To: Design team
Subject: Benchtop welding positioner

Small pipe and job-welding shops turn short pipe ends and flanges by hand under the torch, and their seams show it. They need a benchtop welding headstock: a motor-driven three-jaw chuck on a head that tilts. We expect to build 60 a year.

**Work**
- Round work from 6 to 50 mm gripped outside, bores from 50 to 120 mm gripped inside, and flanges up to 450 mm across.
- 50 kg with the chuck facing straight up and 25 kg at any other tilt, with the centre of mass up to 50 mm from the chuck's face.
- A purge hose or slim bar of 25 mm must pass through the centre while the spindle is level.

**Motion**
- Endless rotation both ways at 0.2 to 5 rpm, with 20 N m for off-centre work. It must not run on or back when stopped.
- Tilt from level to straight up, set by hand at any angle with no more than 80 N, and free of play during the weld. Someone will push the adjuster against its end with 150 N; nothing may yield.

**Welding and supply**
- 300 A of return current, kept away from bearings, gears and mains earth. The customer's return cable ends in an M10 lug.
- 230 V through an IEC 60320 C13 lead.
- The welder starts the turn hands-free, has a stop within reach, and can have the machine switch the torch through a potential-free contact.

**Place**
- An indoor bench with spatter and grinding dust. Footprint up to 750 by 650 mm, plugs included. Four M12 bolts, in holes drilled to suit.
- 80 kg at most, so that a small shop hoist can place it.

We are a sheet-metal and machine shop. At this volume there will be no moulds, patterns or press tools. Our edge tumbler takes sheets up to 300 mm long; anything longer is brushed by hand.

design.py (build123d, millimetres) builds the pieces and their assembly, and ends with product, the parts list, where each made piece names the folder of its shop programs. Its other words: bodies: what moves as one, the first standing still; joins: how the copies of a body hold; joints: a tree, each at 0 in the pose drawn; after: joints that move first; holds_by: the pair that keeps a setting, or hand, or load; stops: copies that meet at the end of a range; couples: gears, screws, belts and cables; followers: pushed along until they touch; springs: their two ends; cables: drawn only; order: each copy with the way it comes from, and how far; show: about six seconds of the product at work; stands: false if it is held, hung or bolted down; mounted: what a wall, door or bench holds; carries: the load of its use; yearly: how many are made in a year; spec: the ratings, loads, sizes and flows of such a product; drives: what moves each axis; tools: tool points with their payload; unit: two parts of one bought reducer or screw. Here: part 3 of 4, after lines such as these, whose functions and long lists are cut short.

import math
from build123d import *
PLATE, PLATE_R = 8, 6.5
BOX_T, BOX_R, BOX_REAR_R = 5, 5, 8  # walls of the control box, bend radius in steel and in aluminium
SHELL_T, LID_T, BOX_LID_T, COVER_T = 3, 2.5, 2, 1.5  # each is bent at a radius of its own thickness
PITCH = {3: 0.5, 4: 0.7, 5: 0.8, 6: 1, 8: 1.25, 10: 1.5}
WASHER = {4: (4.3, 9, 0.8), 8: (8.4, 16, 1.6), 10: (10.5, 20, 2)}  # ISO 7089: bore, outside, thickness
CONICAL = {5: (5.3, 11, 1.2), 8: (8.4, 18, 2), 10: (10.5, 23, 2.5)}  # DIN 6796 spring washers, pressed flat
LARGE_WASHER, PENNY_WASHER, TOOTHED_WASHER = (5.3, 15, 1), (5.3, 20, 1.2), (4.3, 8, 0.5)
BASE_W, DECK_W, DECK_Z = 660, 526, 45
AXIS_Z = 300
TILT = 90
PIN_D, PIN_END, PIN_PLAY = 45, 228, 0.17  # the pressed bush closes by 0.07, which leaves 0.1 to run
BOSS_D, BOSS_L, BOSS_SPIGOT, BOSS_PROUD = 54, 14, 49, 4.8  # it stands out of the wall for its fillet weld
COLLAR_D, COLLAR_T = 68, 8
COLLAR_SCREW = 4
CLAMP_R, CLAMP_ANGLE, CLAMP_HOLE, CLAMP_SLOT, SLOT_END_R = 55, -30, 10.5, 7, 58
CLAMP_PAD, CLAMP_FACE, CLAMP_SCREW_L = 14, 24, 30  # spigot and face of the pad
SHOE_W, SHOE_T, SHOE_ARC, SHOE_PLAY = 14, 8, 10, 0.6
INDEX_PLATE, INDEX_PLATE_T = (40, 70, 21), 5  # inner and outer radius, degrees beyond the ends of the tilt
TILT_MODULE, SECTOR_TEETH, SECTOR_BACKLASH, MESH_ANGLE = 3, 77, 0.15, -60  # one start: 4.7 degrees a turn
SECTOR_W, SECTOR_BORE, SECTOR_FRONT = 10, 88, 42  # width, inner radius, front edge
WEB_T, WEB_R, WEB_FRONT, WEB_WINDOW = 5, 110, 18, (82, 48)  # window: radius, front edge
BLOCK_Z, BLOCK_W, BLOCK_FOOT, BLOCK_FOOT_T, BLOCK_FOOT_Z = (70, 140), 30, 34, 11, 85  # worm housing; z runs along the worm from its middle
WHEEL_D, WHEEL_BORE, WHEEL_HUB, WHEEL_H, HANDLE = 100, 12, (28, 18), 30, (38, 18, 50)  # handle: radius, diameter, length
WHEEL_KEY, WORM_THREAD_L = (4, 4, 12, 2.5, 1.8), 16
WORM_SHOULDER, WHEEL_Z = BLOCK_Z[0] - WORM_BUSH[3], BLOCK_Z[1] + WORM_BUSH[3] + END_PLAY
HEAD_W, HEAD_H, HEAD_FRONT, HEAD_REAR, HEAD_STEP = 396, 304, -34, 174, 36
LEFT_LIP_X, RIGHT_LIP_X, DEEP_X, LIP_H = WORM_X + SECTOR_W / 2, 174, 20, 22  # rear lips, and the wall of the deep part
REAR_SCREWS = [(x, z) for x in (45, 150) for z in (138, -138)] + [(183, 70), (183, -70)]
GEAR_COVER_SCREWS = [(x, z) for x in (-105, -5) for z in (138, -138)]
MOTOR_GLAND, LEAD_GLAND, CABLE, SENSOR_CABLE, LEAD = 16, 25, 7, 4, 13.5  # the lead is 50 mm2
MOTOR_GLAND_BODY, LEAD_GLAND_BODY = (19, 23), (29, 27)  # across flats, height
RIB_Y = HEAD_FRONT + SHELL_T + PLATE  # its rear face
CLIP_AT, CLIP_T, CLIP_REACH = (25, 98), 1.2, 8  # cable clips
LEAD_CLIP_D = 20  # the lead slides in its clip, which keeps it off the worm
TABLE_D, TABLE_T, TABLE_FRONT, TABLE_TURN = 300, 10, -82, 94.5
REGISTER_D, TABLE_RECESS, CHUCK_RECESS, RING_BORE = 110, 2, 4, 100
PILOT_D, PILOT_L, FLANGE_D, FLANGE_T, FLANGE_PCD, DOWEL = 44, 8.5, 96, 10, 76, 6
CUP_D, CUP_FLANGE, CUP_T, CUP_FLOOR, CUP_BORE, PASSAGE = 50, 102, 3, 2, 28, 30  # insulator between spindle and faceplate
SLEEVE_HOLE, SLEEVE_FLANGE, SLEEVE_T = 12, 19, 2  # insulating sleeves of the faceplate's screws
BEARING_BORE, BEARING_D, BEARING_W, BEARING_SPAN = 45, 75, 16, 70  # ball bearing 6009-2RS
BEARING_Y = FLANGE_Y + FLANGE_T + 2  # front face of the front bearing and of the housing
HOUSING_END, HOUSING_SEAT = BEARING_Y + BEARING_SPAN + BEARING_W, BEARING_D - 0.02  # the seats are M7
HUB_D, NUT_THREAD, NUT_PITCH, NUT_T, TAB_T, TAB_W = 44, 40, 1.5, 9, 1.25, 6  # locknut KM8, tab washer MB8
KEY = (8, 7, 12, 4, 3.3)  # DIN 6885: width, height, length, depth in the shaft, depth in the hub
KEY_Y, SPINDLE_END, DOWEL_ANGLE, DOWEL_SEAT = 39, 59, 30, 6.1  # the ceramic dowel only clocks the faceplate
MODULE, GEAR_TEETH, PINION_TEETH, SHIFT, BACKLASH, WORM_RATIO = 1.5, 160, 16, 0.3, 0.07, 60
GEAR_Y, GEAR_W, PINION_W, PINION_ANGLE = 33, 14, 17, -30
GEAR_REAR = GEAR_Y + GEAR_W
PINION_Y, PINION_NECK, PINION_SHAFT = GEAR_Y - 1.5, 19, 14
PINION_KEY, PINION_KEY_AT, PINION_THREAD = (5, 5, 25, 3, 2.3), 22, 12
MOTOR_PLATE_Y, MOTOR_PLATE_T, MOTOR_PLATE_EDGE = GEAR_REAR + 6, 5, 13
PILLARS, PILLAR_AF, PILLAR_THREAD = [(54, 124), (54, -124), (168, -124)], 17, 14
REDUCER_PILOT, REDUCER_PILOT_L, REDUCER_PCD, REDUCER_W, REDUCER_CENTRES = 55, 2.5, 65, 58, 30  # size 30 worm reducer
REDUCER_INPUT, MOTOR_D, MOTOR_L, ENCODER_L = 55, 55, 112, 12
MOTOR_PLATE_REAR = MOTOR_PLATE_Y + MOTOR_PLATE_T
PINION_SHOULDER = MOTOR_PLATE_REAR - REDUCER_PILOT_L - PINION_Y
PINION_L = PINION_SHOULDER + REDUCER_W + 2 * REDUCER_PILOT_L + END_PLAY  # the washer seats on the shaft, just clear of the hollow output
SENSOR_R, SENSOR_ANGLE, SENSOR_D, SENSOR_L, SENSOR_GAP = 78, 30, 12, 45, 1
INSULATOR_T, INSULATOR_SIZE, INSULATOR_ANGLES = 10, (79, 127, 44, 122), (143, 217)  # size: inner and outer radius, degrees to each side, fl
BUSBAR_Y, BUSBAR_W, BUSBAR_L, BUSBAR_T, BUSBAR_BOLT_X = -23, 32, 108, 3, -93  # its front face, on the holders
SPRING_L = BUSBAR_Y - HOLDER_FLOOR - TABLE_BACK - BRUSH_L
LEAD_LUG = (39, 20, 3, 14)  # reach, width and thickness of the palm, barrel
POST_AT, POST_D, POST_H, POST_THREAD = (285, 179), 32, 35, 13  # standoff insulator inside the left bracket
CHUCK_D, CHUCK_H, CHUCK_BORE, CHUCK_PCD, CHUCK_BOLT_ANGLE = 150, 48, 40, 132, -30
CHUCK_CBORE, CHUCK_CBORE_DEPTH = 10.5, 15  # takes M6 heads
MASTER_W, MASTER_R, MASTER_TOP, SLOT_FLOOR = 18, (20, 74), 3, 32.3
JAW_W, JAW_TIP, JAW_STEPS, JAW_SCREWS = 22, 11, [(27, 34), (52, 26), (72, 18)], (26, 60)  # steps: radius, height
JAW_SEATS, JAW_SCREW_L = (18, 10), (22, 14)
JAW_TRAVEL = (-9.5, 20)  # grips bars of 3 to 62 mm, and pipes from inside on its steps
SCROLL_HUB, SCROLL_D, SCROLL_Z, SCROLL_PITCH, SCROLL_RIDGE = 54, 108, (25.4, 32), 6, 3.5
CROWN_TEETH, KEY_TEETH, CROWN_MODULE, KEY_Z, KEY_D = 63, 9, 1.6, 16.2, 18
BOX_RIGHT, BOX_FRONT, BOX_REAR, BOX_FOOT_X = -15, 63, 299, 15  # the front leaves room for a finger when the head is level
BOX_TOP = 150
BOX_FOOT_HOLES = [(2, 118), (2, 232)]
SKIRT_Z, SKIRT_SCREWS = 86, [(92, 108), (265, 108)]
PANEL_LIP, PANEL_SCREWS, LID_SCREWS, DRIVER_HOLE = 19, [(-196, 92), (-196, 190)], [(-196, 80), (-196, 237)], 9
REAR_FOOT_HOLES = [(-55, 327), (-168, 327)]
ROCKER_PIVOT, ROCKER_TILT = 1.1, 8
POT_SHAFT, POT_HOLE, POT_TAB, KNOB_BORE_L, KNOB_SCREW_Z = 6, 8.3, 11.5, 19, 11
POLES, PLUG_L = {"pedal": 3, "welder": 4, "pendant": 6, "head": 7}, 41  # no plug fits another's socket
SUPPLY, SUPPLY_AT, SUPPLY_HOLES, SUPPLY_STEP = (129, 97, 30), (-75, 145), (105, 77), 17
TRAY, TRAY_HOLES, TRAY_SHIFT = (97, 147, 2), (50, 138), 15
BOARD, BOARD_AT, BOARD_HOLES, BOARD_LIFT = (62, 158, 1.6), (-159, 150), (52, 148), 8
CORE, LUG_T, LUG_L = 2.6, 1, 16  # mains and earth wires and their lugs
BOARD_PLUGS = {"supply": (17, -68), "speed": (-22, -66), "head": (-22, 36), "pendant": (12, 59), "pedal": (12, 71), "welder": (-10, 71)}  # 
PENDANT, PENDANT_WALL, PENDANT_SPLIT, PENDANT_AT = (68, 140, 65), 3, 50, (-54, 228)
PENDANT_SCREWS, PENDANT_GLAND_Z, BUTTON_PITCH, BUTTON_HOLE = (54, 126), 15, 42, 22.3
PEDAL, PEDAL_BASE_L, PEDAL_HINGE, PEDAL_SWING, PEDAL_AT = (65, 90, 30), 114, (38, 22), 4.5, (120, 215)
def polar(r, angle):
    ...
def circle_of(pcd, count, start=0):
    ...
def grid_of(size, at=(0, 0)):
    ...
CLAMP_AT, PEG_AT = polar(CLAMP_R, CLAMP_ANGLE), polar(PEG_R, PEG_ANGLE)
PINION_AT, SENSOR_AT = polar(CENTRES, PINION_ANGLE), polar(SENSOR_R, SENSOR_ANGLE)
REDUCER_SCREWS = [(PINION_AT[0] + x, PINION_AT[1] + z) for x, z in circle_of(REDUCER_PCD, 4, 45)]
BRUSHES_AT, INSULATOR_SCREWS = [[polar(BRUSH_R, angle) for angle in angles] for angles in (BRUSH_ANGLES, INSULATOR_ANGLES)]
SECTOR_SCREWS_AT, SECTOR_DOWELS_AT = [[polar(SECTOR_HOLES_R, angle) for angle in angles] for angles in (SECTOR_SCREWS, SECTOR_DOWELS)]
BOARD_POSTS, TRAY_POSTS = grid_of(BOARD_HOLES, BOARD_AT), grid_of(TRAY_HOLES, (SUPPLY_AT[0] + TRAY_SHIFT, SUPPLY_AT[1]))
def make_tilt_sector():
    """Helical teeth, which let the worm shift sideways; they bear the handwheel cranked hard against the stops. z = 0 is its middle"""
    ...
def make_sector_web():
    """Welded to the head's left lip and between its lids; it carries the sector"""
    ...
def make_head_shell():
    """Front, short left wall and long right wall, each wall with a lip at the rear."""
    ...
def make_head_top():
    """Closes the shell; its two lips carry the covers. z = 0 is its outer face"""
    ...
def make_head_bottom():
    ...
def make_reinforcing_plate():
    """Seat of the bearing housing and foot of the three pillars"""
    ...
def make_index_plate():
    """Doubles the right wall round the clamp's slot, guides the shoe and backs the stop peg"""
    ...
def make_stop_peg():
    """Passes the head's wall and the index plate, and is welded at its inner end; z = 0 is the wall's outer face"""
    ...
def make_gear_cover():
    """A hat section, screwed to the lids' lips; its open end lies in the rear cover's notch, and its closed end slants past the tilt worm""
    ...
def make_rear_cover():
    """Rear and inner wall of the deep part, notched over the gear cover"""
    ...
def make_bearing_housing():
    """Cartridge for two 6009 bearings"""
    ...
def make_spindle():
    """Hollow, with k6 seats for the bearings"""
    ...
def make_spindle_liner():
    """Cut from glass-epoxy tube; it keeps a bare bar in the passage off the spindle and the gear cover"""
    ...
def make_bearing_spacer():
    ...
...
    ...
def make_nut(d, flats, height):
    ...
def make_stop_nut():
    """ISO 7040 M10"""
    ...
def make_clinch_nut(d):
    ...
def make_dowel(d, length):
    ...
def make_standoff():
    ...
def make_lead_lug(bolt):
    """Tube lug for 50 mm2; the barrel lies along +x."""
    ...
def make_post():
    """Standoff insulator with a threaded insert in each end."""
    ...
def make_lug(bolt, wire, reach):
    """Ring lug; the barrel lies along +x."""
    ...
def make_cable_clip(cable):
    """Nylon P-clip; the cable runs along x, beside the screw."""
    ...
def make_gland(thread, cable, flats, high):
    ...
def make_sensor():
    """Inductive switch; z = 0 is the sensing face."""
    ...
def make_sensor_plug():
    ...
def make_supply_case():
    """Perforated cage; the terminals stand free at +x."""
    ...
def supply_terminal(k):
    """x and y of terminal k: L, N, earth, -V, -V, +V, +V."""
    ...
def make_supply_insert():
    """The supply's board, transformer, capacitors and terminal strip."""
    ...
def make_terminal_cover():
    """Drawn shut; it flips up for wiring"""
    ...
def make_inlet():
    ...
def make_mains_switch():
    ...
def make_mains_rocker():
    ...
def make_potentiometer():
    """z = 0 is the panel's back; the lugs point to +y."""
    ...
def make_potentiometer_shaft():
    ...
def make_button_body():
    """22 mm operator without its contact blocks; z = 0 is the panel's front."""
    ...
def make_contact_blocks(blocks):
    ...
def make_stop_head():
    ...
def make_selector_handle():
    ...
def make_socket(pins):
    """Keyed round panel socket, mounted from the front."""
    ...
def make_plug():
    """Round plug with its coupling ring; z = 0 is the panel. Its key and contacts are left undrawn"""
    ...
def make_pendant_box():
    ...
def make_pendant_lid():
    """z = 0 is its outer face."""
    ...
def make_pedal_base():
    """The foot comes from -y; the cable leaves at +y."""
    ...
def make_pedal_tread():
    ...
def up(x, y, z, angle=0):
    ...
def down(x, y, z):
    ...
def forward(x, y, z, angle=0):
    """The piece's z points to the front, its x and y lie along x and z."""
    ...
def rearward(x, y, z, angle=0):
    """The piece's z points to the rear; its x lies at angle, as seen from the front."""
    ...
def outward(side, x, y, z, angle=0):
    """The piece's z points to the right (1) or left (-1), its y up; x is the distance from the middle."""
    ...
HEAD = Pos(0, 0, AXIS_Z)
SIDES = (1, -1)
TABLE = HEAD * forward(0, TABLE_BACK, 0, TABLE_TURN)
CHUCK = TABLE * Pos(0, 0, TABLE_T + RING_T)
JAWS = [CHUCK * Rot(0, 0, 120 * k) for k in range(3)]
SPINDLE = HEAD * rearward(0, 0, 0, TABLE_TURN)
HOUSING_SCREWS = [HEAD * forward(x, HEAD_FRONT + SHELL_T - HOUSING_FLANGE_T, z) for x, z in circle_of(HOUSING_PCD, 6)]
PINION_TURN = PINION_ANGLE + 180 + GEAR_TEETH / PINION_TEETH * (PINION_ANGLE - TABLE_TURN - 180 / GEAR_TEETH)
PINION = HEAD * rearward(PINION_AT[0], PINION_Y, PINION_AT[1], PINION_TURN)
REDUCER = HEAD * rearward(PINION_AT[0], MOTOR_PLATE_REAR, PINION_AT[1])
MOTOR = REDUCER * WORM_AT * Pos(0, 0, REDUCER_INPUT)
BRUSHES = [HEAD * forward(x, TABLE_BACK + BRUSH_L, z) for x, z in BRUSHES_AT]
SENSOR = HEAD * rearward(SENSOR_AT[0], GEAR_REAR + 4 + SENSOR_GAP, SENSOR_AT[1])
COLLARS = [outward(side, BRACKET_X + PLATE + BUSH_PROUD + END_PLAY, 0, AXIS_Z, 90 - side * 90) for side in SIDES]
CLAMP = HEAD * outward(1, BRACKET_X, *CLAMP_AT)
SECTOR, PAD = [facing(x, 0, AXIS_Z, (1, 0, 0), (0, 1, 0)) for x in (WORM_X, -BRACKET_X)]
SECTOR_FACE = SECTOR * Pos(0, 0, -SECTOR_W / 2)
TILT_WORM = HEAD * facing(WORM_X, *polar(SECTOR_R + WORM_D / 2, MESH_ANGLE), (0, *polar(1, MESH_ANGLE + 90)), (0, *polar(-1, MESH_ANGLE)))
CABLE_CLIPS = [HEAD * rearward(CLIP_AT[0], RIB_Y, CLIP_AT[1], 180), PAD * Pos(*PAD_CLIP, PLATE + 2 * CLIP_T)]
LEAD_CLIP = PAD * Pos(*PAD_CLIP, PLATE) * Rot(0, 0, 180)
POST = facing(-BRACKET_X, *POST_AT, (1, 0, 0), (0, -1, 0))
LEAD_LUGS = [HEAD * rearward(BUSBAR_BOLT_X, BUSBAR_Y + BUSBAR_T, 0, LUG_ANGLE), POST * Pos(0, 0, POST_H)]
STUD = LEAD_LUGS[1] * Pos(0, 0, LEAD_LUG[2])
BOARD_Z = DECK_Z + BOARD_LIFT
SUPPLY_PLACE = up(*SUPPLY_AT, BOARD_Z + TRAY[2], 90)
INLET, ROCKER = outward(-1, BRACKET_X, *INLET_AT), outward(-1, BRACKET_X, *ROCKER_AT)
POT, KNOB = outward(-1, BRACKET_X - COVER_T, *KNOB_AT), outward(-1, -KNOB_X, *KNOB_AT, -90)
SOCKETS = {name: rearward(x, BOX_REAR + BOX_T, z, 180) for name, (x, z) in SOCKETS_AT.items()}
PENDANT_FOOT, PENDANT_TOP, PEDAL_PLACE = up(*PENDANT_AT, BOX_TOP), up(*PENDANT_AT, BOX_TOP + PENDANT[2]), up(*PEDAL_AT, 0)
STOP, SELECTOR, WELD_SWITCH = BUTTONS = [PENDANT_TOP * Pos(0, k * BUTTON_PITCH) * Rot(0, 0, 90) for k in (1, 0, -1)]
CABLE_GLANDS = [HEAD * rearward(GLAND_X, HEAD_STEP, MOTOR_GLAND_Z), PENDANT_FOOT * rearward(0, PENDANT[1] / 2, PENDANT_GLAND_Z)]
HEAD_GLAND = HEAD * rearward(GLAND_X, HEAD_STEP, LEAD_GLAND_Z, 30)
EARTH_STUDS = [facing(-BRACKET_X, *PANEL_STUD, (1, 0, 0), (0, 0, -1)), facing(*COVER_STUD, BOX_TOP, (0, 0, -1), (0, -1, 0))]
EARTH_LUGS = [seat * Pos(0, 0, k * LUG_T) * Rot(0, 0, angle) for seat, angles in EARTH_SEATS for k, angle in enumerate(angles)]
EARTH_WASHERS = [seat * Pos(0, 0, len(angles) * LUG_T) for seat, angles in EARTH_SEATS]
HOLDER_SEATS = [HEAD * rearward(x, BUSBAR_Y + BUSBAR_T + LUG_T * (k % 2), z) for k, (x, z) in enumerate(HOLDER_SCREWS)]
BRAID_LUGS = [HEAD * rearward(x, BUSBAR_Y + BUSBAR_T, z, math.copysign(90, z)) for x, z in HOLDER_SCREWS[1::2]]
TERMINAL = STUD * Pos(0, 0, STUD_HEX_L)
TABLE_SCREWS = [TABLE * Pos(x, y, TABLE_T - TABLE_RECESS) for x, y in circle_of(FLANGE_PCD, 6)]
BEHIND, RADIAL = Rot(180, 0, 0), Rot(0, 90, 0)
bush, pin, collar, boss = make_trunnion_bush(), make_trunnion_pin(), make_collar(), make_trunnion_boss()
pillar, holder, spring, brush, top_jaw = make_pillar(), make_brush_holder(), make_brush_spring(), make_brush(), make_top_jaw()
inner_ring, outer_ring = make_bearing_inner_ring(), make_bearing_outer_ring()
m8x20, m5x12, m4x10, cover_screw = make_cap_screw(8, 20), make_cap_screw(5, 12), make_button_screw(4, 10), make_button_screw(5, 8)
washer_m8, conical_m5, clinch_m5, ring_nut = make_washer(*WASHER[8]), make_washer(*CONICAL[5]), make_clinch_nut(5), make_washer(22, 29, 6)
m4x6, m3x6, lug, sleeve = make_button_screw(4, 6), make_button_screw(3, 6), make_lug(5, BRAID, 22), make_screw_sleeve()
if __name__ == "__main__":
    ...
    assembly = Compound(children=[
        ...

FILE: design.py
        TILT_WORM * Pos(WHEEL_BORE / 2 - WHEEL_KEY[3], 0, WHEEL_Z + WHEEL_HUB[1] / 2) * RADIAL * make_key(WHEEL_KEY),  # Handwheel key-1
        TILT_WORM * Pos(0, 0, WHEEL_Z) * make_handwheel(),  # Handwheel-1
        TILT_WORM * Pos(0, 0, WHEEL_Z + WHEEL_HUB[1]) * make_washer(*WASHER[10]),  # Handwheel washer-1
        TILT_WORM * Pos(0, 0, WHEEL_Z + WHEEL_HUB[1] + WASHER[10][2]) * make_stop_nut(),  # Handwheel nut-1

        HEAD * make_head_shell(),  # Head shell-1
        HEAD * Pos(0, 0, HEAD_H / 2) * make_head_top(),  # Head top-1
        HEAD * Pos(0, 0, -HEAD_H / 2) * make_head_bottom(),  # Head bottom-1
        HEAD * forward(0, RIB_Y, 0) * make_reinforcing_plate(),  # Reinforcing plate-1
        *[outward(side, HEAD_W / 2 - SHELL_T, 0, AXIS_Z) * boss for side in SIDES],  # Trunnion boss
        outward(1, HEAD_W / 2 - SHELL_T - INDEX_PLATE_T, 0, AXIS_Z) * make_index_plate(),  # Index plate-1
        HEAD * outward(1, HEAD_W / 2, *PEG_AT) * make_stop_peg(),  # Stop peg-1

        SECTOR * Pos(0, 0, SECTOR_W / 2) * make_sector_web(),  # Sector web-1
        SECTOR * make_tilt_sector(),  # Tilt sector-1
        *[SECTOR_FACE * Pos(*at, SECTOR_W + WEB_T) * BEHIND * make_dowel(DOWEL, 14) for at in SECTOR_DOWELS_AT],  # Sector dowel
        *[SECTOR_FACE * Pos(*at) * BEHIND * make_cap_screw(6, 16) for at in SECTOR_SCREWS_AT],  # Sector screw
        *[outward(side, HEAD_W / 2 + BOSS_PROUD, 0, AXIS_Z) * pin for side in SIDES],  # Trunnion pin
        *[place * collar for place in COLLARS],  # Collar
        *[place * Pos((PIN_D - PIN_PLAY) / 2 + 10, 0, COLLAR_T / 2) * RADIAL * make_set_screw(COLLAR_SCREW, 10) for place in COLLARS],  # Collar screw
        HEAD * make_gear_cover(),  # Gear cover-1
        HEAD * make_rear_cover(),  # Rear cover-1
        *[HEAD * forward(x, HEAD_REAR - (SHELL_T if x > RIGHT_LIP_X else LID_T), z) * clinch_m5 for x, z in REAR_SCREWS],  # Clinch nut M5
        *[HEAD * forward(x, HEAD_STEP - LID_T, z) * clinch_m5 for x, z in GEAR_COVER_SCREWS],  # Clinch nut M5
        *[HEAD * rearward(x, HEAD_FRONT + SHELL_T, z) * clinch_m5 for x, z in INSULATOR_SCREWS],  # Clinch nut M5
        *[HEAD * rearward(x, HEAD_REAR + COVER_T, z) * cover_screw for x, z in REAR_SCREWS],  # Cover screw
        *[HEAD * rearward(x, HEAD_STEP + COVER_T, z) * cover_screw for x, z in GEAR_COVER_SCREWS],  # Cover screw

        HEAD * rearward(0, 0, 0) * make_bearing_housing(),  # Bearing housing-1
        *[place * washer_m8 for place in HOUSING_SCREWS],  # Housing washer
        *[place * Pos(0, 0, WASHER[8][2]) * m8x20 for place in HOUSING_SCREWS],  # Housing screw
        *[SPINDLE * Pos(0, 0, BEARING_Y + k * BEARING_SPAN) * outer_ring for k in range(2)],  # Bearing outer ring
        *[SPINDLE * Pos(0, 0, BEARING_Y + k * BEARING_SPAN) * inner_ring for k in range(2)],  # Bearing inner ring
        SPINDLE * make_spindle(),  # Spindle-1
        SPINDLE * make_spindle_liner(),  # Spindle liner-1
        SPINDLE * Pos(0, 0, BEARING_Y + BEARING_W) * make_bearing_spacer(),  # Bearing spacer-1
        SPINDLE * Pos(0, 0, HOUSING_END) * make_gear_spacer(),  # Gear spacer-1
        SPINDLE * Pos(HUB_D / 2 - KEY[3], 0, KEY_Y) * RADIAL * make_key(KEY, square=True),  # Spindle key-1
        SPINDLE * Pos(0, 0, GEAR_Y) * make_main_gear(),  # Main gear-1
        SPINDLE * Pos(SENSOR_R, 0, GEAR_REAR) * make_bolt(6, 12),  # Sensor target-1
        SPINDLE * Pos(0, 0, GEAR_REAR) * make_tab_washer(),  # Tab washer-1
        SPINDLE * Pos(0, 0, GEAR_REAR + TAB_T) * make_locknut(),  # Locknut-1

        *[HEAD * rearward(x, RIB_Y - PLATE + 20, z) * make_rod(8, 20) for x, z in PILLARS],  # Pillar stud
        *[HEAD * rearward(x, RIB_Y, z) * pillar for x, z in PILLARS],  # Pillar
        HEAD * forward(0, MOTOR_PLATE_REAR, 0) * make_motor_plate(),  # Motor plate-1
        *[HEAD * rearward(x, MOTOR_PLATE_REAR, z) * washer_m8 for x, z in PILLARS],  # Pillar washer
        *[HEAD * rearward(x, MOTOR_PLATE_REAR + WASHER[8][2], z) * make_cap_screw(8, 16) for x, z in PILLARS],  # Pillar screw
        REDUCER * make_reducer_case(),  # Reducer case-1
        REDUCER * Rot(0, 0, -PINION_TURN) * make_worm_wheel(),  # Worm wheel-1
        MOTOR * make_motor_stator(),  # Motor stator-1
        MOTOR * make_motor_rotor(),  # Motor rotor-1
        MOTOR * Pos(0, 0, MOTOR_L + 2) * make_motor_plug(),  # Motor plug-1
        *[HEAD * forward(x, MOTOR_PLATE_Y, z) * make_button_screw(6, 14) for x, z in REDUCER_SCREWS],  # Reducer screw
        PINION * make_pinion_shaft(),  # Pinion shaft-1
        PINION * Pos(PINION_SHAFT / 2 - PINION_KEY[3], 0, PINION_SHOULDER + PINION_KEY_AT) * RADIAL * make_key(PINION_KEY),  # Pinion key-1
        PINION * Pos(0, 0, PINION_L) * make_washer(*PENNY_WASHER),  # Pinion washer-1
        PINION * Pos(0, 0, PINION_L + PENNY_WASHER[2]) * make_cap_screw(5, 8),  # Pinion screw-1
        SENSOR * make_sensor(),  # Turn sensor-1
        HEAD * rearward(SENSOR_AT[0], MOTOR_PLATE_REAR, SENSOR_AT[1]) * make_nut(SENSOR_D, 15, 2.5),  # Sensor nut-1
        SENSOR * Pos(0, 0, SENSOR_L) * make_sensor_plug(),  # Sensor plug-1
        *[place * make_cable_clip(CABLE) for place in CABLE_CLIPS],  # Motor cable clip
        LEAD_CLIP * make_cable_clip(LEAD_CLIP_D),  # Lead clip-1
        *[place * Pos(0, 0, 2 * CLIP_T) * make_washer(*WASHER[4]) for place in CABLE_CLIPS],  # Clip washer
        *[place * Pos(0, 0, 2 * CLIP_T + WASHER[4][2]) * m4x10 for place in CABLE_CLIPS],  # Clip screw

        HEAD * forward(0, HEAD_FRONT, 0) * make_insulating_plate(),  # Insulating plate-1
        *[HEAD * forward(x, HEAD_FRONT - INSULATOR_T, z) * make_washer(*LARGE_WASHER) for x, z in INSULATOR_SCREWS],  # Insulator washer
        *[HEAD * forward(x, HEAD_FRONT - INSULATOR_T - LARGE_WASHER[2], z) * make_cap_screw(5, 16) for x, z in INSULATOR_SCREWS],  # Insulator screw
        *[HEAD * forward(x, BUSBAR_Y, z) * holder for x, z in BRUSHES_AT],  # Brush holder
        *[place * brush for place in BRUSHES],  # Brush
        *[place * BEHIND * spring for place in BRUSHES],  # Brush spring
        HEAD * forward(0, BUSBAR_Y + BUSBAR_T, 0) * make_busbar(),  # Busbar-1
        HEAD * forward(BUSBAR_BOLT_X, BUSBAR_Y, 0) * make_clinch_nut(8),  # Busbar nut-1
        *[place * lug for place in BRAID_LUGS],  # Braid lug
        *[place * conical_m5 for place in HOLDER_SEATS],  # Holder washer
        *[place * Pos(0, 0, CONICAL[5][2]) * m5x12 for place in HOLDER_SEATS],  # Holder screw
        LEAD_LUGS[0] * make_lead_lug(8),  # Busbar lug-1
        LEAD_LUGS[0] * Pos(0, 0, LEAD_LUG[2]) * make_washer(*CONICAL[8]),  # Busbar washer-1
        LEAD_LUGS[0] * Pos(0, 0, LEAD_LUG[2] + CONICAL[8][2]) * make_cap_screw(8, 16),  # Busbar screw-1
        HEAD_GLAND * make_gland(LEAD_GLAND, LEAD, *LEAD_GLAND_BODY),  # Lead gland-1
        HEAD_GLAND * BEHIND * Pos(0, 0, SHELL_T) * make_nut(LEAD_GLAND, 30, 3.5),  # Lead gland nut-1
        POST * make_clinch_stud(10, POST_THREAD - 1),  # Post stud-1
        POST * make_post(),  # Terminal post-1
        LEAD_LUGS[1] * make_lead_lug(10),  # Terminal lug-1
        STUD * make_return_stud(),  # Return stud-1
        TERMINAL * make_washer(*CONICAL[10]),  # Terminal washer-1
        TERMINAL * Pos(0, 0, CONICAL[10][2]) * make_bolt(10, 20),  # Terminal bolt-1

        TABLE * make_faceplate(),  # Faceplate-1
        TABLE * make_table_insulator(),  # Table insulator-1
        TABLE * Pos(*polar(FLANGE_PCD / 2, DOWEL_ANGLE), -FLANGE_T - CUP_T) * make_dowel(DOWEL, 20),  # Faceplate dowel-1
        *[place * sleeve for place in TABLE_SCREWS],  # Screw sleeve
        *[place * Pos(0, 0, SLEEVE_T) * washer_m8 for place in TABLE_SCREWS],  # Faceplate washer
        *[place * Pos(0, 0, SLEEVE_T + WASHER[8][2]) * make_cap_screw(8, 25) for place in TABLE_SCREWS],  # Faceplate screw
        TABLE * Pos(0, 0, TABLE_T) * make_chuck_ring(),  # Chuck ring-1
        CHUCK * make_chuck_body(),  # Chuck body-1
        CHUCK * Pos(0, 0, CHUCK_RECESS) * make_chuck_back(),  # Chuck back-1
        CHUCK * make_scroll(),  # Scroll-1
        CHUCK * Pos(0, 0, KEY_Z) * Rot(0, -90, 0) * make_chuck_pinion(),  # Chuck pinion-1
        JAWS[0] * make_master_jaw(0),  # Master jaw A-1
        JAWS[1] * make_master_jaw(1),  # Master jaw B-1
        JAWS[2] * make_master_jaw(2),  # Master jaw C-1
        *[place * Pos(0, 0, CHUCK_H) * top_jaw for place in JAWS],  # Top jaw
        *[place * Pos(JAW_SCREWS[0], 0, CHUCK_H + JAW_SEATS[0]) * make_cap_screw(6, JAW_SCREW_L[0]) for place in JAWS],  # Inner jaw screw
        *[place * Pos(JAW_SCREWS[1], 0, CHUCK_H + JAW_SEATS[1]) * make_cap_screw(6, JAW_SCREW_L[1]) for place in JAWS],  # Outer jaw screw
        *[CHUCK * Pos(x, y, CHUCK_H - CHUCK_CBORE_DEPTH) * make_cap_screw(6, 50) for x, y in circle_of(CHUCK_PCD, 3, CHUCK_BOLT_ANGLE)],  # Chuck bolt

        Pos(0, BOX_FRONT, 0) * make_box_front(),  # Box front-1
        Location() * make_box_side(),  # Box side-1
        Location() * make_box_cover(),  # Box cover-1
        Location() * make_box_rear(),  # Box rear-1
        Location() * make_control_panel(),  # Control panel-1
        *[down(x, y, DECK_Z - PLATE) * conical_m5 for x, y in BOX_FOOT_HOLES],  # Box side washer
        *[down(x, y, DECK_Z - PLATE - CONICAL[5][2]) * make_cap_screw(5, 14) for x, y in BOX_FOOT_HOLES],  # Box side screw
        *[up(x, y, DECK_Z + BOX_T) * make_button_screw(5, 12) for x, y in REAR_FOOT_HOLES],  # Box rear screw
        *[up(x, y, z) * m4x6 for z, places in ((DECK_Z + COVER_T, PANEL_SCREWS), (BOX_TOP, LID_SCREWS)) for x, y in places],  # Panel screw
        *[down(x, y, BOX_TOP - BOX_LID_T - COVER_T) * make_clinch_nut(4) for x, y in LID_SCREWS],  # Clinch nut M4
        *[outward(1, BOX_RIGHT, y, z) * m3x6 for y, z in SKIRT_SCREWS],  # Skirt screw
        SUPPLY_PLACE * make_supply_case(),  # Power supply case-1
        SUPPLY_PLACE * make_supply_insert(),  # Power supply insert-1
        SUPPLY_PLACE * make_terminal_cover(),  # Terminal cover-1
        up(*SUPPLY_AT, BOARD_Z) * make_supply_tray(),  # Supply tray-1
        *[down(x, y, BOARD_Z) * make_button_screw(3, 4) for x, y in grid_of(SUPPLY_HOLES[::-1], SUPPLY_AT)],  # Supply screw
        *[up(x, y, BOARD_Z + TRAY[2]) * m3x6 for x, y in TRAY_POSTS],  # Tray screw
        *[up(x, y, DECK_Z) * make_standoff() for x, y in BOARD_POSTS + TRAY_POSTS],  # Standoff
        up(*BOARD_AT, BOARD_Z) * make_speed_board(),  # Speed board-1
        *[up(x, y, BOARD_Z + BOARD[2]) * m3x6 for x, y in BOARD_POSTS],  # Board screw
        *[place * make_clinch_stud(4, 10) for place in EARTH_STUDS],  # Earth stud
        *[place * make_lug(4, CORE, LUG_L) for place in EARTH_LUGS],  # Earth lug
        *[place * make_toothed_washer() for place in EARTH_WASHERS],  # Earth lock washer
        *[place * Pos(0, 0, TOOTHED_WASHER[2]) * m4x10 for place in EARTH_WASHERS[:2]],  # Earth screw
        *[place * Pos(0, 0, TOOTHED_WASHER[2]) * make_nut(4, 7, 3.2) for place in EARTH_WASHERS[2:]],  # Earth nut
        INLET * make_inlet(),  # Mains inlet-1
        ROCKER * make_mains_switch(),  # Mains switch-1
        ROCKER * Pos(0, 0, ROCKER_PIVOT) * Rot(ROCKER_TILT, 0, 0) * make_mains_rocker(),  # Mains rocker-1
        POT * make_potentiometer(),  # Potentiometer-1
        POT * make_potentiometer_shaft(),  # Potentiometer shaft-1
        POT * Pos(0, 0, COVER_T) * make_nut(8, 11, 2.5),  # Potentiometer nut-1
        KNOB * make_speed_knob(),  # Speed knob-1
        KNOB * Pos(POT_SHAFT / 2 + 5, 0, KNOB_SCREW_Z) * RADIAL * make_set_screw(4, 5),  # Knob screw-1
        SOCKETS["pedal"] * make_socket(POLES["pedal"]),  # Pedal socket-1
        SOCKETS["welder"] * make_socket(POLES["welder"]),  # Welder socket-1
        SOCKETS["pendant"] * make_socket(POLES["pendant"]),  # Pendant socket-1
        SOCKETS["head"] * make_socket(POLES["head"]),  # Head socket-1
        *[place * BEHIND * Pos(0, 0, BOX_T) * make_nut(16, 19, 2.5) for place in SOCKETS.values()],  # Socket nut
        SOCKETS["pedal"] * make_plug(),  # Pedal plug-1
        SOCKETS["pendant"] * make_plug(),  # Pendant plug-1
        SOCKETS["head"] * make_plug(),  # Head plug-1
        *[place * make_gland(MOTOR_GLAND, CABLE, *MOTOR_GLAND_BODY) for place in CABLE_GLANDS],  # Motor gland
        *[place * BEHIND * Pos(0, 0, wall) * make_nut(MOTOR_GLAND, 19, 2.8) for place, wall in zip(CABLE_GLANDS, (SHELL_T, PENDANT_WALL))],  # Motor gland nut

        PENDANT_FOOT * make_pendant_box(),  # Pendant box-1
        PENDANT_TOP * BEHIND * make_pendant_lid(),  # Pendant lid-1
        *[PENDANT_TOP * Pos(x, y) * make_button_screw(4, 25) for x, y in grid_of(PENDANT_SCREWS)],  # Pendant screw
        STOP * make_button_body(),  # Stop button body-1
        STOP * make_stop_head(),  # Stop button head-1
        STOP * make_contact_blocks(2),  # Stop button contacts-1
        SELECTOR * make_button_body(),  # Selector body-1
        SELECTOR * Rot(0, 0, 90) * make_selector_handle(),  # Selector handle-1
        SELECTOR * make_contact_blocks(2),  # Selector contacts-1
        WELD_SWITCH * make_button_body(),  # Weld switch body-1
        WELD_SWITCH * Rot(0, 0, 135) * make_selector_handle(),  # Weld switch handle-1
        WELD_SWITCH * make_contact_blocks(1),  # Weld switch contacts-1
        *[place * BEHIND * Pos(0, 0, PENDANT_WALL) * ring_nut for place in BUTTONS],  # Button nut
        PEDAL_PLACE * make_pedal_base(),  # Pedal base-1
        PEDAL_PLACE * make_pedal_tread(),  # Pedal tread-1
    ])

# ================================================================ product
RIGHT, LEFT, REAR, FRONT, UP, DOWN = [1, 0, 0], [-1, 0, 0], [0, 1, 0], [0, -1, 0], [0, 0, 1], [0, 0, -1]
RED, DARK = "#b8262a paint", "#3c3e40 paint"
STEEL, SHEET = "mild steel S235", "steel DC01"
CHUCK_UNIT = "three-jaw scroll chuck 150 mm, front mounting, two-piece jaws, 1 pinion"
GEAR_MOTOR = "DC motor 24 V 50 W 3000 rpm with encoder, 100 pulses a turn, and self-locking worm gearbox size 30, 60:1, hollow output 14"
SUPPLY_UNIT = "caged power supply 24 V 108 W, 4.5 A, 129 x 97 x 30, with terminal cover"
SWITCH_UNIT = "rocker switch 32 x 25, cut-out 30.2 x 22.2, 2-pole, 16 A, 230 V"
POT_UNIT = "speed potentiometer 10k linear, 0.5 W, 6 mm shaft, bush M8 x 0.75"
STOP_UNIT = "latching mushroom stop button, 22 mm mount, 2 NC, 10 A"
SELECTOR_UNIT = "three-position direction selector, centre off, 22 mm mount, 2 NO, 10 A"
WELD_UNIT = "two-position selector switch, 22 mm mount, 1 NO, 10 A"
PEDAL_UNIT = "foot switch, momentary, 1 changeover, 10 A 250 V, 65 x 114"
BEARING_UNIT = "deep groove ball bearing 6009-2RS C3, 45 x 75 x 16"


def spot(place, x=0, y=0, z=0):
    return [round(v, 3) for v in (place * Pos(x, y, z)).position]


def way(place, x=0, y=0, z=0):
    return [round(v, 6) for v in (place * Pos(x, y, z)).position - place.position]


def copies(name, last, first=1):
    return [f"{name}-{k}" for k in range(first, last + 1)]


def ones(*names):
    return [f"{name}-1" for name in names]


def made(folder, material, finish, **more):
    return {"folder": folder, "material": material, "finish": finish, **more}


def bought(name, material, finish, grams, *threads):
    return {"bought": name, "material": material, "finish": finish, "grams": grams, **({"threads": list(threads)} if threads else {})}


def thread(male, d, pitch, z0, z1, at=(0, 0)):
    return {"male": male, "d": d, "pitch": pitch, "from": [*at, z0], "to": [*at, z1]}


def put(what, side=None, travel=30):
    what = [what] if isinstance(what, str) else what
    return {"put": what, "from": side, "travel": travel} if side else {"put": what}


def wire(d, colour, *stations):
    """Each station is a point and a direction; a third entry names a body other than the frame."""
    return {"d": d, "finish": f"{colour} rubber", "through": [[station[2] if len(station) == 3 else "frame", list(station[0]), list(station[1])] for station in stations]}


def in_head(x, y, z, direction):
    return spot(HEAD, x, y, z), direction, "head"


def plug(name, height=0, x=0, y=0):
    return spot(up(*BOARD_AT, BOARD_Z + BOARD[2]) * Pos(*BOARD_PLUGS[name]), x, y, height)


def terminal(k, out=0, height=0):
    return spot(SUPPLY_PLACE * Pos(*supply_terminal(k), 18.5), 3.3 + out, 0, height)


def earth_lug(k, sense):
    """A wire leaves (1) or enters (-1) the barrel of lug k."""
    return spot(EARTH_LUGS[k], LUG_L, 0, CORE / 2 + 1), way(EARTH_LUGS[k], x=sense)


def in_clip(place, cable, sense, body="frame"):
    """A cable passes a clip along its x (1), or against it (-1)."""
    return [(spot(place, sense * x, cable / 2 + CLIP_REACH, cable / 2 + CLIP_T), way(place, x=sense), body) for x in (-5, 5)]


def lug_end(k, sense, body="frame"):
    """The lead leaves (1) or enters (-1) the barrel of its lug k."""
    return spot(LEAD_LUGS[k], LEAD_LUG[0], 0, LEAD_LUG[3] / 2), way(LEAD_LUGS[k], x=sense), body


def at_socket(name, z):
    return spot(SOCKETS[name], z=z), FRONT


def coiled(centre, radius, start, turns):
    """Spare lead under the deck; negative turns run clockwise."""
    sense = math.copysign(1, turns)
    return [([*Vector(centre) + Vector(polar(radius, start + sense * 90 * k))][:2] + [CABLE / 2 + (CABLE + 0.4) * k / 4], [*polar(1, start + sense * 90 * (k + 1)), 0])
            for k in range(round(4 * abs(turns)) + 1)]


def contact(button, x, y, sense):
    """A wire leaves (1) or enters (-1) a terminal in the pendant."""
    return spot(button, x, y, -47), [0, 0, -sense]


def link(start, end):
    """A wire between two terminals in the pendant."""
    a, b = Vector(contact(*start, 1)[0]), Vector(contact(*end, -1)[0])
    return wire(1.6, "grey", contact(*start, 1), ((a + b) / 2 - (0, 0, min(11, (b - a).length / 2)), b - a), contact(*end, -1))


JAW_NAMES = ("A", "B", "C")
CHUCK_COPIES = [*ones("Chuck body", "Chuck back", "Scroll", "Chuck pinion", *[f"Master jaw {name}" for name in JAW_NAMES]),
                *copies("Top jaw", 3), *copies("Inner jaw screw", 3), *copies("Outer jaw screw", 3)]
KEY_TURN = 360 / SCROLL_PITCH * CROWN_TEETH / KEY_TEETH  # degrees of the chuck key for 1 mm of the jaws
WORK_AT = spot(CHUCK, 0, 0, CHUCK_H + 50)  # 25 kg here load the tilt with 46 N m, 50 N at the handwheel; with the table flat it carries 50 kg
MOTOR_AXIS = spot(MOTOR, 0, 0, MOTOR_L + 18)
PLUG_END = spot(SENSOR, 0, 0, SENSOR_L + 26)
ALONG_WORM = way(TILT_WORM, z=1)
PAST_HANDWHEEL = [[115, 0, 0], [0, 200, 0]]
PLUGGED = ("pedal", "pendant", "head")  # the welder brings its own lead

product = {
    "name": "Benchtop welding positioner with three-jaw chuck",
    "yearly": 60,
    "pieces": {
        "Base": made("base", STEEL, RED),
        "Right bracket": made("right_bracket", STEEL, DARK),
        "Left bracket": made("left_bracket", STEEL, DARK),
        "Quadrant": made("quadrant", STEEL, DARK),
        "Trunnion bush": made("trunnion_bush", "phosphor bronze", "bronze"),
        "Trunnion pin": made("trunnion_pin", "steel C45", "chrome"),
        "Collar": made("collar", STEEL, RED),
        "Clamp pad": made("clamp_pad", "phosphor bronze", "bronze"),
        "Clamp shoe": made("clamp_shoe", "steel C45", "zinc steel", threads=[thread(False, 6, 1, 0, SHOE_T, (CLAMP_R, 0))]),
        "Tilt sector": made("tilt_sector", "phosphor bronze", "bronze"),
        "Sector web": made("sector_web", STEEL, RED),
        "Tilt worm": made("tilt_worm", "steel C45", "steel"),
        "Worm housing": made("worm_housing", "aluminium 6061-T6", "aluminium"),
        "Worm pad": made("worm_pad", STEEL, DARK),
        "Head shell": made("head_shell", STEEL, RED),
        "Head top": made("head_top", SHEET, RED),
        "Head bottom": made("head_bottom", SHEET, RED),
        "Reinforcing plate": made("reinforcing_plate", STEEL, RED),
        "Trunnion boss": made("trunnion_boss", "structural steel S355", RED),
        "Index plate": made("index_plate", STEEL, RED),
        "Stop peg": made("stop_peg", STEEL, RED),
        "Gear cover": made("gear_cover", SHEET, RED),
        "Rear cover": made("rear_cover", SHEET, RED),
        "Bearing housing": made("bearing_housing", STEEL, "blackened steel"),
        "Spindle": made("spindle", "steel C45", "steel"),
        "Spindle liner": made("spindle_liner", "FR4", "green plastic"),
        "Bearing spacer": made("bearing_spacer", STEEL, "steel"),
        "Gear spacer": made("gear_spacer", STEEL, "steel"),
        "Main gear": made("main_gear", "steel C45", "steel"),
        "Pinion shaft": made("pinion_shaft", "steel C45", "steel"),
        "Pillar": made("pillar", "free-cutting steel 11SMnPb30", "zinc steel"),
        "Motor plate": made("motor_plate", "aluminium 6061-T6", "aluminium", threads=[thread(False, SENSOR_D, 1, 0, MOTOR_PLATE_T, SENSOR_AT)]),
        "Faceplate": made("faceplate", STEEL, "chrome"),
        "Chuck ring": made("chuck_ring", STEEL, "steel"),
        "Table insulator": made("table_insulator", "phenolic laminate", "brown plastic"),
        "Screw sleeve": made("screw_sleeve", "phenolic laminate", "brown plastic"),
        "Insulating plate": made("insulating_plate", "phenolic laminate", "brown plastic"),
        "Busbar": made("busbar", "copper", "copper"),
        "Brush holder": made("brush_holder", "brass C360", "brass"),
        "Brush spring": made("brush_spring", "stainless steel 304", "stainless steel"),
        "Return stud": made("return_stud", "brass C360", "brass"),
        "Box front": made("box_front", STEEL, RED),
        "Box side": made("box_side", STEEL, RED),
        "Box cover": made("box_cover", SHEET, RED),
        "Box rear": made("box_rear", "aluminium 5052-H32", "aluminium"),
        "Control panel": made("control_panel", SHEET, DARK),
        "Supply tray": made("supply_tray", "aluminium 5052-H32", "aluminium"),
        "Speed knob": made("speed_knob", "aluminium 6061-T6", RED),

        "Speed board": made("speed_board", "FR4", "green plastic"),

        "Chuck body": bought(CHUCK_UNIT, "cast iron", "steel", 3430),
        "Chuck back": bought(CHUCK_UNIT, "steel", "steel", 195),
        "Scroll": bought(CHUCK_UNIT, "hardened steel", "steel", 500),
        "Chuck pinion": bought(CHUCK_UNIT, "hardened steel", "blackened steel", 55),
        **{f"Master jaw {name}": bought(CHUCK_UNIT, "hardened steel", "steel", 120,
                                        *[thread(False, 6, 1, CHUCK_H + MASTER_TOP + 2, CHUCK_H + MASTER_TOP - 11, (r, 0)) for r in JAW_SCREWS]) for name in JAW_NAMES},
        "Top jaw": bought(CHUCK_UNIT, "hardened steel", "steel", 180),
        "Inner jaw screw": bought(CHUCK_UNIT, "steel", "steel", 7, thread(True, 6, 1, 0, -JAW_SCREW_L[0])),
        "Outer jaw screw": bought(CHUCK_UNIT, "steel", "steel", 5, thread(True, 6, 1, 0, -JAW_SCREW_L[1])),
        "Reducer case": bought(GEAR_MOTOR, "aluminium", "#8f98a3 paint", 750, *[thread(False, 6, 1, 0, 11, at) for at in circle_of(REDUCER_PCD, 4, 45)]),
        "Worm wheel": bought(GEAR_MOTOR, "bronze", "bronze", 320),
        "Motor stator": bought(GEAR_MOTOR, "steel", "black paint", 590),
        "Motor rotor": bought(GEAR_MOTOR, "steel", "copper", 480),
        "Motor plug": bought("keyed motor plug, 6 poles and earth, 5 A", "pa6", "black plastic", 5),
        "Bearing outer ring": bought(BEARING_UNIT, "bearing steel", "steel", 165),
        "Bearing inner ring": bought(BEARING_UNIT, "bearing steel", "steel", 80),
        "Locknut": bought("locknut KM8, M40 x 1.5, DIN 981", "steel", "steel", 85, thread(False, NUT_THREAD, NUT_PITCH, 0, NUT_T)),
        "Tab washer": bought("tab washer MB8, DIN 5406", "steel", "steel", 12),
        "Spindle key": bought("parallel key DIN 6885 B 8 x 7 x 12", "steel", "steel", 5.3),
        "Handwheel key": bought("parallel key DIN 6885 A 4 x 4 x 12", "steel", "steel", 1.4),
        "Handwheel": bought("disc handwheel 100 with revolving handle, bore 12 H7 with keyway", "aluminium", "black paint", 190),
        "Worm bush": bought("flanged sintered bush 16 x 22 x 16, flange 28 x 3", "sintered bronze SINT-A50, oil-soaked", "bronze", 24),
        "Thrust washer": bought("support washer DIN 988 S 45 x 55 x 3", "spring steel", "steel", 18),
        "Faceplate dowel": bought("ceramic dowel pin 6 x 20, zirconia", "ceramic", "white plastic", 3.4),
        "Pinion key": bought("parallel key DIN 6885 A 5 x 5 x 25", "steel", "steel", 5),
        "Pinion washer": bought("penny washer 5.3 x 20 x 1.2", "steel", "zinc steel", 2.8),
        "Insulator washer": bought("large washer ISO 7093, 5.3 x 15 x 1", "steel", "zinc steel", 1.2),
        **dict.fromkeys(("Holder washer", "Box side washer"), bought("conical spring washer DIN 6796, 5.3 x 11 x 1.2", "spring steel", "zinc steel", 0.7)),
        "Busbar washer": bought("conical spring washer DIN 6796, 8.4 x 18 x 2", "spring steel", "zinc steel", 3.1),
        "Terminal washer": bought("conical spring washer DIN 6796, 10.5 x 23 x 2.5", "spring steel", "zinc steel", 6.4),
        "Foot screw": bought("hexagon flange bolt DIN 6921 M8 x 16, 8.8", "steel", "blackened steel", 16, thread(True, 8, PITCH[8], -2.5, -16)),
        "Brush": bought("round copper-graphite brush 32 x 25, 200 A, with braid", "copper graphite", "#6b4a3a paint", 110),
        "Busbar nut": bought("self-clinching nut M8", "steel", "zinc steel", 3.5, thread(False, 8, PITCH[8], 5.5, -0.9)),
        "Busbar lug": bought("tube lug M8 for 50 mm2", "copper", "tin", 28),
        "Terminal lug": bought("tube lug M10 for 50 mm2", "copper", "tin", 27),
        "Post stud": bought("weld stud M10 x 12, ISO 13918", "steel", "steel", 7, thread(True, 10, PITCH[10], 0, POST_THREAD - 1)),
        "Terminal post": bought("standoff insulator 32 x 35, glass polyester, M10 inserts", "polyester", "red plastic", 55,
                                thread(False, 10, PITCH[10], 0, POST_THREAD), thread(False, 10, PITCH[10], POST_H, POST_H - POST_THREAD)),
        "Braid lug": bought("crimp lug M5 for 16 mm2 braid", "copper", "tin", 3.5),
        "Earth lug": bought("crimp lug M4 for 1.5 mm2", "copper", "tin", 1),
        "Earth lock washer": bought("toothed lock washer DIN 6798 A 4.3", "spring steel", "zinc steel", 0.12),
        "Turn sensor": bought("inductive proximity switch M12 x 1, 24 V, PNP, 2 mm", "brass", "nickel", 25, thread(True, SENSOR_D, 1, 0, SENSOR_L)),
        "Sensor nut": bought("thin nut M12 x 1", "brass", "nickel", 2, thread(False, SENSOR_D, 1, 0, 2.5)),
        "Sensor plug": bought("keyed sensor plug M12, 3 poles", "pa6", "black plastic", 6, thread(False, SENSOR_D, 1, -8, 0)),
        "Motor cable clip": bought("nylon P-clip for a 7 mm cable, 10 wide, M4", "pa6", "black plastic", 0.7),
        "Lead clip": bought(f"nylon P-clip {LEAD_CLIP_D} mm, 10 wide, M4", "pa6", "black plastic", 1.5),
        "Motor gland": bought("nylon gland M16 x 1.5 for a 7 mm cable", "pa6", "black plastic", 6, thread(True, MOTOR_GLAND, 1.5, 0, -8)),
        "Motor gland nut": bought("gland locknut M16 x 1.5", "pa6", "black plastic", 1.3, thread(False, MOTOR_GLAND, 1.5, 0, 2.8)),
        "Lead gland": bought("brass cable gland M25 x 1.5, cable 10 to 17 mm, IP68", "brass", "nickel", 73, thread(True, LEAD_GLAND, 1.5, 0, -8)),
        "Lead gland nut": bought("gland locknut M25 x 1.5", "brass", "nickel", 6.6, thread(False, LEAD_GLAND, 1.5, 0, 3.5)),
        "Power supply case": bought(SUPPLY_UNIT, "aluminium", "#b9b27a paint", 130, *[thread(False, 3, 0.5, 0, 3, at) for at in grid_of(SUPPLY_HOLES)]),
        "Power supply insert": bought(SUPPLY_UNIT, "FR4", "black plastic", 210),
        "Terminal cover": bought(SUPPLY_UNIT, "pc", "clear", 2),
        "Standoff": bought("hexagon standoff M3 x 8, male and female", "brass", "nickel", 1.6, thread(True, 3, 0.5, 0, -6), thread(False, 3, 0.5, BOARD_LIFT, 2)),
        "Mains inlet": bought("IEC appliance inlet C14, 10 A, with fuse T2A, snap-in, 1.5 mm panel", "pa6", "black plastic", 17),
        "Mains switch": bought(SWITCH_UNIT, "pa66", "black plastic", 12),
        "Mains rocker": bought(SWITCH_UNIT, "pa66", "black plastic", 4),
        "Potentiometer": bought(POT_UNIT, "zinc steel", "zinc steel", 20, thread(True, 8, 0.75, 1, 8)),
        "Potentiometer shaft": bought(POT_UNIT, "aluminium", "aluminium", 2.2),
        "Potentiometer nut": bought("panel nut M8 x 0.75", "brass", "nickel", 1.5, thread(False, 8, 0.75, 0, 2.5)),
        "Stop button body": bought(STOP_UNIT, "pa6", "yellow plastic", 14, thread(True, 22, 1.5, -0.5, -16)),
        "Stop button head": bought(STOP_UNIT, "pa6", "red plastic", 14),
        "Stop button contacts": bought("contact block for a 22 mm stop button, 2 NC, 10 A", "pa6", "grey plastic", 28),
        "Selector body": bought(SELECTOR_UNIT, "pa6", "black plastic", 12, thread(True, 22, 1.5, -0.5, -16)),
        "Selector handle": bought(SELECTOR_UNIT, "pa6", "black plastic", 7),
        "Selector contacts": bought("contact block for a 22 mm selector switch, 2 NO, 10 A", "pa6", "grey plastic", 28),
        "Weld switch body": bought(WELD_UNIT, "pa6", "black plastic", 12, thread(True, 22, 1.5, -0.5, -16)),
        "Weld switch handle": bought(WELD_UNIT, "pa6", "black plastic", 7),
        "Weld switch contacts": bought("contact block for a 22 mm selector switch, 1 NO, 10 A", "pa6", "grey plastic", 18),
        "Pendant box": bought("control station box 68 x 140 x 50, M4 inserts", "abs", "grey plastic", 90,
                              *[thread(False, 4, PITCH[4], PENDANT_SPLIT, PENDANT_SPLIT - 12, at) for at in grid_of(PENDANT_SCREWS)]),
        "Pendant lid": bought("control station lid 68 x 140, three holes of 22.3", "abs", "yellow plastic", 42),
        "Pedal base": bought(PEDAL_UNIT, "abs", "black plastic", 99),
        "Pedal tread": bought(PEDAL_UNIT, "abs", "grey plastic", 30),
        "Button nut": bought("ring nut M22 x 1.5", "pa6", "grey plastic", 3, thread(False, 22, 1.5, 0, 6)),
        **{f"{name.title()} socket": bought(f"keyed round panel socket M16, {POLES[name]} poles, 5 A", "zinc", "nickel", 12, thread(True, 16, 1, 0, -12), thread(True, 16, 1, 10, 2.5))
           for name in PLUGGED},
        "Welder socket": bought(f"keyed round panel socket M16, {POLES['welder']} poles, 5 A", "zinc", "nickel", 12, thread(True, 16, 1, 0, -12)),
        **{f"{name.title()} plug": bought(f"keyed round cable plug M16, {POLES[name]} poles, 5 A", "zinc", "nickel", 23, thread(False, 16, 1, 3.5, 10)) for name in PLUGGED},
        "Socket nut": bought("panel nut M16 x 1", "brass", "nickel", 1.4, thread(False, 16, 1, 0, 2.5)),
        "Skirt screw": {"bought": "ISO7380 M3x6", "finish": "blackened steel"},
        "Clamp screw": {"bought": f"ISO4762 M6x{CLAMP_SCREW_L}", "finish": "blackened steel"},
        # Screws on the spindle, the faceplate, the chuck and the drive, and all set screws, go in with medium thread locker.
        **{name: {"bought": size} for size, names in {
            "ISO4762 M8x25": ("Faceplate screw",), "ISO4762 M8x20": ("Housing screw", "Worm housing screw"), "ISO4762 M8x16": ("Pillar screw", "Busbar screw"),
            "ISO4762 M6x50": ("Chuck bolt",), "ISO4762 M6x16": ("Sector screw",), "ISO4762 M5x16": ("Insulator screw",), "ISO4762 M5x14": ("Box side screw",),
            "ISO4762 M5x12": ("Holder screw",), "ISO4762 M5x8": ("Pinion screw",), "ISO4017 M10x20": ("Terminal bolt",), "ISO4017 M6x12": ("Sensor target",),
            "ISO7380 M6x14": ("Reducer screw",), "ISO7380 M5x12": ("Box rear screw",), "ISO7380 M5x8": ("Cover screw",), "ISO7380 M4x25": ("Pendant screw",),
            "ISO7380 M4x10": ("Clip screw", "Earth screw"), "ISO7380 M4x6": ("Panel screw",), "ISO7380 M3x6": ("Board screw", "Tray screw"),
            "ISO7380 M3x4": ("Supply screw",), "ROD M8x20": ("Pillar stud",), "ISO4026 M4x10": ("Collar screw",), "ISO4026 M4x5": ("Knob screw",),
            "ISO7040 M10": ("Handwheel nut",), "ISO4032 M4": ("Earth nut",), "ISO7089 M10": ("Handwheel washer",), "ISO7089 M4": ("Clip washer",),
            "ISO7089 M8": ("Housing washer", "Pillar washer", "Faceplate washer", "Worm housing washer"), "STUD M4x10": ("Earth stud",),
            "CLINCH M5": ("Clinch nut M5",), "CLINCH M4": ("Clinch nut M4",), "ISO2338 6x14": ("Sector dowel",)}.items() for name in names},
    },
    "bodies": {
        "frame": ["Base-1"],
        "clamp screw": ["Clamp screw-1"],
        "handwheel": ones("Tilt worm", "Handwheel key", "Handwheel", "Handwheel washer", "Handwheel nut"),
        "head": [*ones("Head shell", "Head top", "Head bottom", "Reinforcing plate", "Index plate", "Stop peg", "Sector web", "Tilt sector", "Thrust washer",
                       "Gear cover", "Rear cover", "Bearing housing", "Motor plate", "Reducer case", "Motor stator", "Motor plug", "Turn sensor", "Sensor nut", "Sensor plug",
                       "Motor cable clip", "Clip washer", "Clip screw", "Motor gland", "Motor gland nut", "Lead gland", "Lead gland nut",
                       "Insulating plate", "Busbar", "Busbar nut", "Busbar lug", "Busbar washer", "Busbar screw"),
                 *[copy for count, names in {
                     2: ("Trunnion boss", "Trunnion pin", "Collar", "Collar screw", "Sector dowel", "Bearing outer ring", "Brush holder", "Brush spring", "Braid lug",
                         "Insulator washer", "Insulator screw"),
                     3: ("Sector screw", "Pillar stud", "Pillar", "Pillar washer", "Pillar screw"), 4: ("Reducer screw", "Holder washer", "Holder screw"),
                     6: ("Housing washer", "Housing screw"), 10: ("Cover screw",), 12: ("Clinch nut M5",)}.items() for name in names for copy in copies(name, count)]],
        "table": [*ones("Spindle", "Spindle liner", "Bearing spacer", "Gear spacer", "Spindle key", "Main gear", "Sensor target", "Tab washer", "Locknut",
                        "Table insulator", "Faceplate", "Faceplate dowel", "Chuck ring", "Chuck body", "Chuck back"), *copies("Bearing inner ring", 2),
                  *[copy for name in ("Screw sleeve", "Faceplate washer", "Faceplate screw") for copy in copies(name, 6)], *copies("Chuck bolt", 3)],
        "pinion": ones("Pinion shaft", "Pinion key", "Pinion washer", "Pinion screw", "Worm wheel"),
        "rotor": ["Motor rotor-1"],
        **{f"brush {k}": [f"Brush-{k}"] for k in (1, 2)},
        "chuck pinion": ["Chuck pinion-1"],
        "scroll": ["Scroll-1"],
        **{f"jaw {name}": [f"Master jaw {name}-1", f"Top jaw-{k}", f"Inner jaw screw-{k}", f"Outer jaw screw-{k}"] for k, name in enumerate(JAW_NAMES, 1)},
        "knob": ones("Potentiometer shaft", "Speed knob", "Knob screw"),
        "rocker": ["Mains rocker-1"],
        "stop button": ["Stop button head-1"],
        "selector": ["Selector handle-1"],
        "weld switch": ["Weld switch handle-1"],
        "pedal": ["Pedal tread-1"],
    },
    "joins": [
        # MIG welds. The lids' corner seams are ground flush. The bosses are fillet-welded all round from outside, on a mandrel through both;
        # the peg is plug-welded and the plates are fillet-welded from inside the head, before its lids go on.
        *[[copy, "Head shell-1", "weld"] for copy in (*ones("Head top", "Head bottom", "Reinforcing plate", "Index plate", "Stop peg", "Sector web"), *copies("Trunnion boss", 2))],
        *[[lid, plate, "weld"] for lid in ones("Head top", "Head bottom") for plate in ones("Reinforcing plate", "Sector web")],
        ["Quadrant-1", "Right bracket-1", "weld"],  # stitch fillets round its outer edge, with a stepped pin in the clamp's holes as the jig
        ["Stop peg-1", "Index plate-1", "weld"],
        ["Worm pad-1", "Left bracket-1", "weld"],  # stitch fillets
        ["Post stud-1", "Left bracket-1", "weld"],  # drawn arc
        ["Box front-1", "Box side-1", "weld"],  # inside fillet
        ["Trunnion bush-1", "Right bracket-1", "press"],
        ["Trunnion bush-2", "Left bracket-1", "press"],
        ["Clamp pad-1", "Quadrant-1", "press"],
        *[[copy, "Sector web-1", "press"] for copy in copies("Sector dowel", 2)],
        *[[copy, "Worm housing-1", "press"] for copy in copies("Worm bush", 2)],
        *[[f"Trunnion pin-{k}", f"Trunnion boss-{k}", "press"] for k in (1, 2)],
        *[[f"Bearing inner ring-{k}", "Spindle-1", "press"] for k in (1, 2)],
        *[[f"Bearing outer ring-{k}", "Bearing housing-1", "press"] for k in (1, 2)],
        *[[f"Clinch nut M5-{k}", f"Head {sheet}-1", "press"] for k, sheet in enumerate((("top", "bottom") * 2 + ("shell",) * 2) * 2, 1)],
        *[[copy, "Control panel-1", "press"] for copy in copies("Clinch nut M4", 2)],
        ["Faceplate dowel-1", "Spindle-1", "glue"],  # retaining compound
        ["Spindle liner-1", "Spindle-1", "glue"],  # epoxy
        *[[copy, "Insulating plate-1", "press"] for copy in copies("Brush holder", 2)],
        ["Busbar nut-1", "Busbar-1", "press"],
        ["Earth stud-1", "Control panel-1", "press"],
        ["Earth stud-2", "Box cover-1", "press"],
        ["Mains inlet-1", "Control panel-1", "snap"],
        ["Mains switch-1", "Control panel-1", "snap"],
        ["Motor plug-1", "Motor stator-1", "snap"],
        *[[f"{name} contacts-1", f"{name} body-1", "snap"] for name in ("Stop button", "Selector", "Weld switch")],
        ["Pendant box-1", "Box cover-1", "rests"],
    ],
    "joints": [
        # The worm holds the head at any angle, but by a thin margin until it has its brake. The clamp takes out its backlash for the weld; half a turn of a hexagon key frees it.
        {"name": "clamp", "type": "screw", "on": "frame", "moves": "clamp screw", "at": spot(CLAMP), "axis": RIGHT, "pitch": PITCH[6], "range": [0, 360]},
        {"name": "handwheel", "type": "hinge", "on": "frame", "moves": "handwheel", "at": spot(TILT_WORM, z=BLOCK_Z[0]), "axis": way(TILT_WORM, z=1),
         "range": [0, TILT * SECTOR_TEETH], "after": {"clamp": 180}},
        {"name": "tilt", "type": "hinge", "on": "frame", "moves": "head", "at": spot(HEAD), "axis": LEFT, "range": [0, TILT], "holds_by": ["Tilt sector-1", "Tilt worm-1"]},
        {"name": "rotation", "type": "hinge", "on": "head", "moves": "table", "at": spot(TABLE), "axis": FRONT},
        {"name": "pinion", "type": "hinge", "on": "head", "moves": "pinion", "at": spot(PINION), "axis": FRONT},
        {"name": "rotor", "type": "hinge", "on": "head", "moves": "rotor", "at": spot(MOTOR), "axis": UP},
        *[{"name": f"brush {k}", "type": "slide", "on": "head", "moves": f"brush {k}", "at": spot(place), "axis": REAR, "range": [0, 2]} for k, place in enumerate(BRUSHES, 1)],
        {"name": "chuck key", "type": "hinge", "on": "table", "moves": "chuck pinion", "at": spot(CHUCK, 0, 0, KEY_Z), "axis": way(CHUCK, x=-1),
         "range": [mm * KEY_TURN for mm in JAW_TRAVEL]},
        {"name": "scroll", "type": "hinge", "on": "table", "moves": "scroll", "at": spot(CHUCK), "axis": REAR},
        *[{"name": f"jaw {name}", "type": "slide", "on": "table", "moves": f"jaw {name}", "at": spot(place, 45, 0, CHUCK_H - 6), "axis": way(place, x=1), "range": list(JAW_TRAVEL)}
          for name, place in zip(JAW_NAMES, JAWS)],
        {"name": "speed", "type": "hinge", "on": "frame", "moves": "knob", "at": spot(POT), "axis": RIGHT, "range": [-150, 150]},
        {"name": "mains", "type": "hinge", "on": "frame", "moves": "rocker", "at": spot(ROCKER, z=ROCKER_PIVOT), "axis": way(ROCKER, x=-1), "range": [0, 2 * ROCKER_TILT]},
        # The stop button latches when pressed and is freed by a twist of its head
        {"name": "stop", "type": "slide", "on": "frame", "moves": "stop button", "at": spot(STOP), "axis": DOWN, "range": [0, 5]},
        {"name": "direction", "type": "hinge", "on": "frame", "moves": "selector", "at": spot(SELECTOR), "axis": DOWN, "range": [-45, 45]},
        {"name": "weld", "type": "hinge", "on": "frame", "moves": "weld switch", "at": spot(WELD_SWITCH), "axis": DOWN, "range": [0, 90]},
        {"name": "pedal", "type": "hinge", "on": "frame", "moves": "pedal", "at": spot(PEDAL_PLACE, 0, *PEDAL_HINGE), "axis": RIGHT, "range": [0, PEDAL_SWING]},
    ],
    "stops": [*[{"joint": "tilt", "at": angle, "between": ["Stop peg-1", "Quadrant-1"]} for angle in (0, TILT)],
              {"joint": "clamp", "at": 0, "between": ["Clamp screw-1", "Clamp pad-1"]}],
    "couples": [
        {"follows": "tilt", "drive": "handwheel", "ratio": 1 / SECTOR_TEETH, "between": ["Tilt sector-1", "Tilt worm-1"]},
        {"follows": "pinion", "drive": "rotation", "ratio": -GEAR_TEETH / PINION_TEETH, "between": ["Pinion shaft-1", "Main gear-1"]},
        {"follows": "rotor", "drive": "pinion", "ratio": WORM_RATIO, "between": ["Motor rotor-1", "Worm wheel-1"], "unit": True},
        {"follows": "scroll", "drive": "chuck key", "ratio": KEY_TEETH / CROWN_TEETH, "between": ["Scroll-1", "Chuck pinion-1"]},
        *[{"follows": f"jaw {name}", "drive": "scroll", "ratio": SCROLL_PITCH / 360, "between": [f"Master jaw {name}-1", "Scroll-1"]} for name in JAW_NAMES],
    ],
    "followers": [{"joint": f"brush {k}", "between": [f"Brush-{k}", "Faceplate-1"], "toward": -1} for k in (1, 2)],
    "springs": [{"copy": f"Brush spring-{k}", "from": [f"brush {k}", spot(place)], "to": ["head", spot(place, z=-SPRING_L)]} for k, place in enumerate(BRUSHES, 1)],
    # 0.16 N m of the motor x 60 x 50% x 10 x 96% = 46 N m at 5 rpm and 2.8 A; the board holds a stalled motor at 3.85 A. The worm locks itself.
    "drives": [{"joint": "rotation", "by": ["Motor stator-1", "Motor rotor-1"], "rated": 45, "peak": 60, "speed": 30}],
    "tools": [{"on": "Chuck body-1", "at": WORK_AT, "payload_kg": 25}],
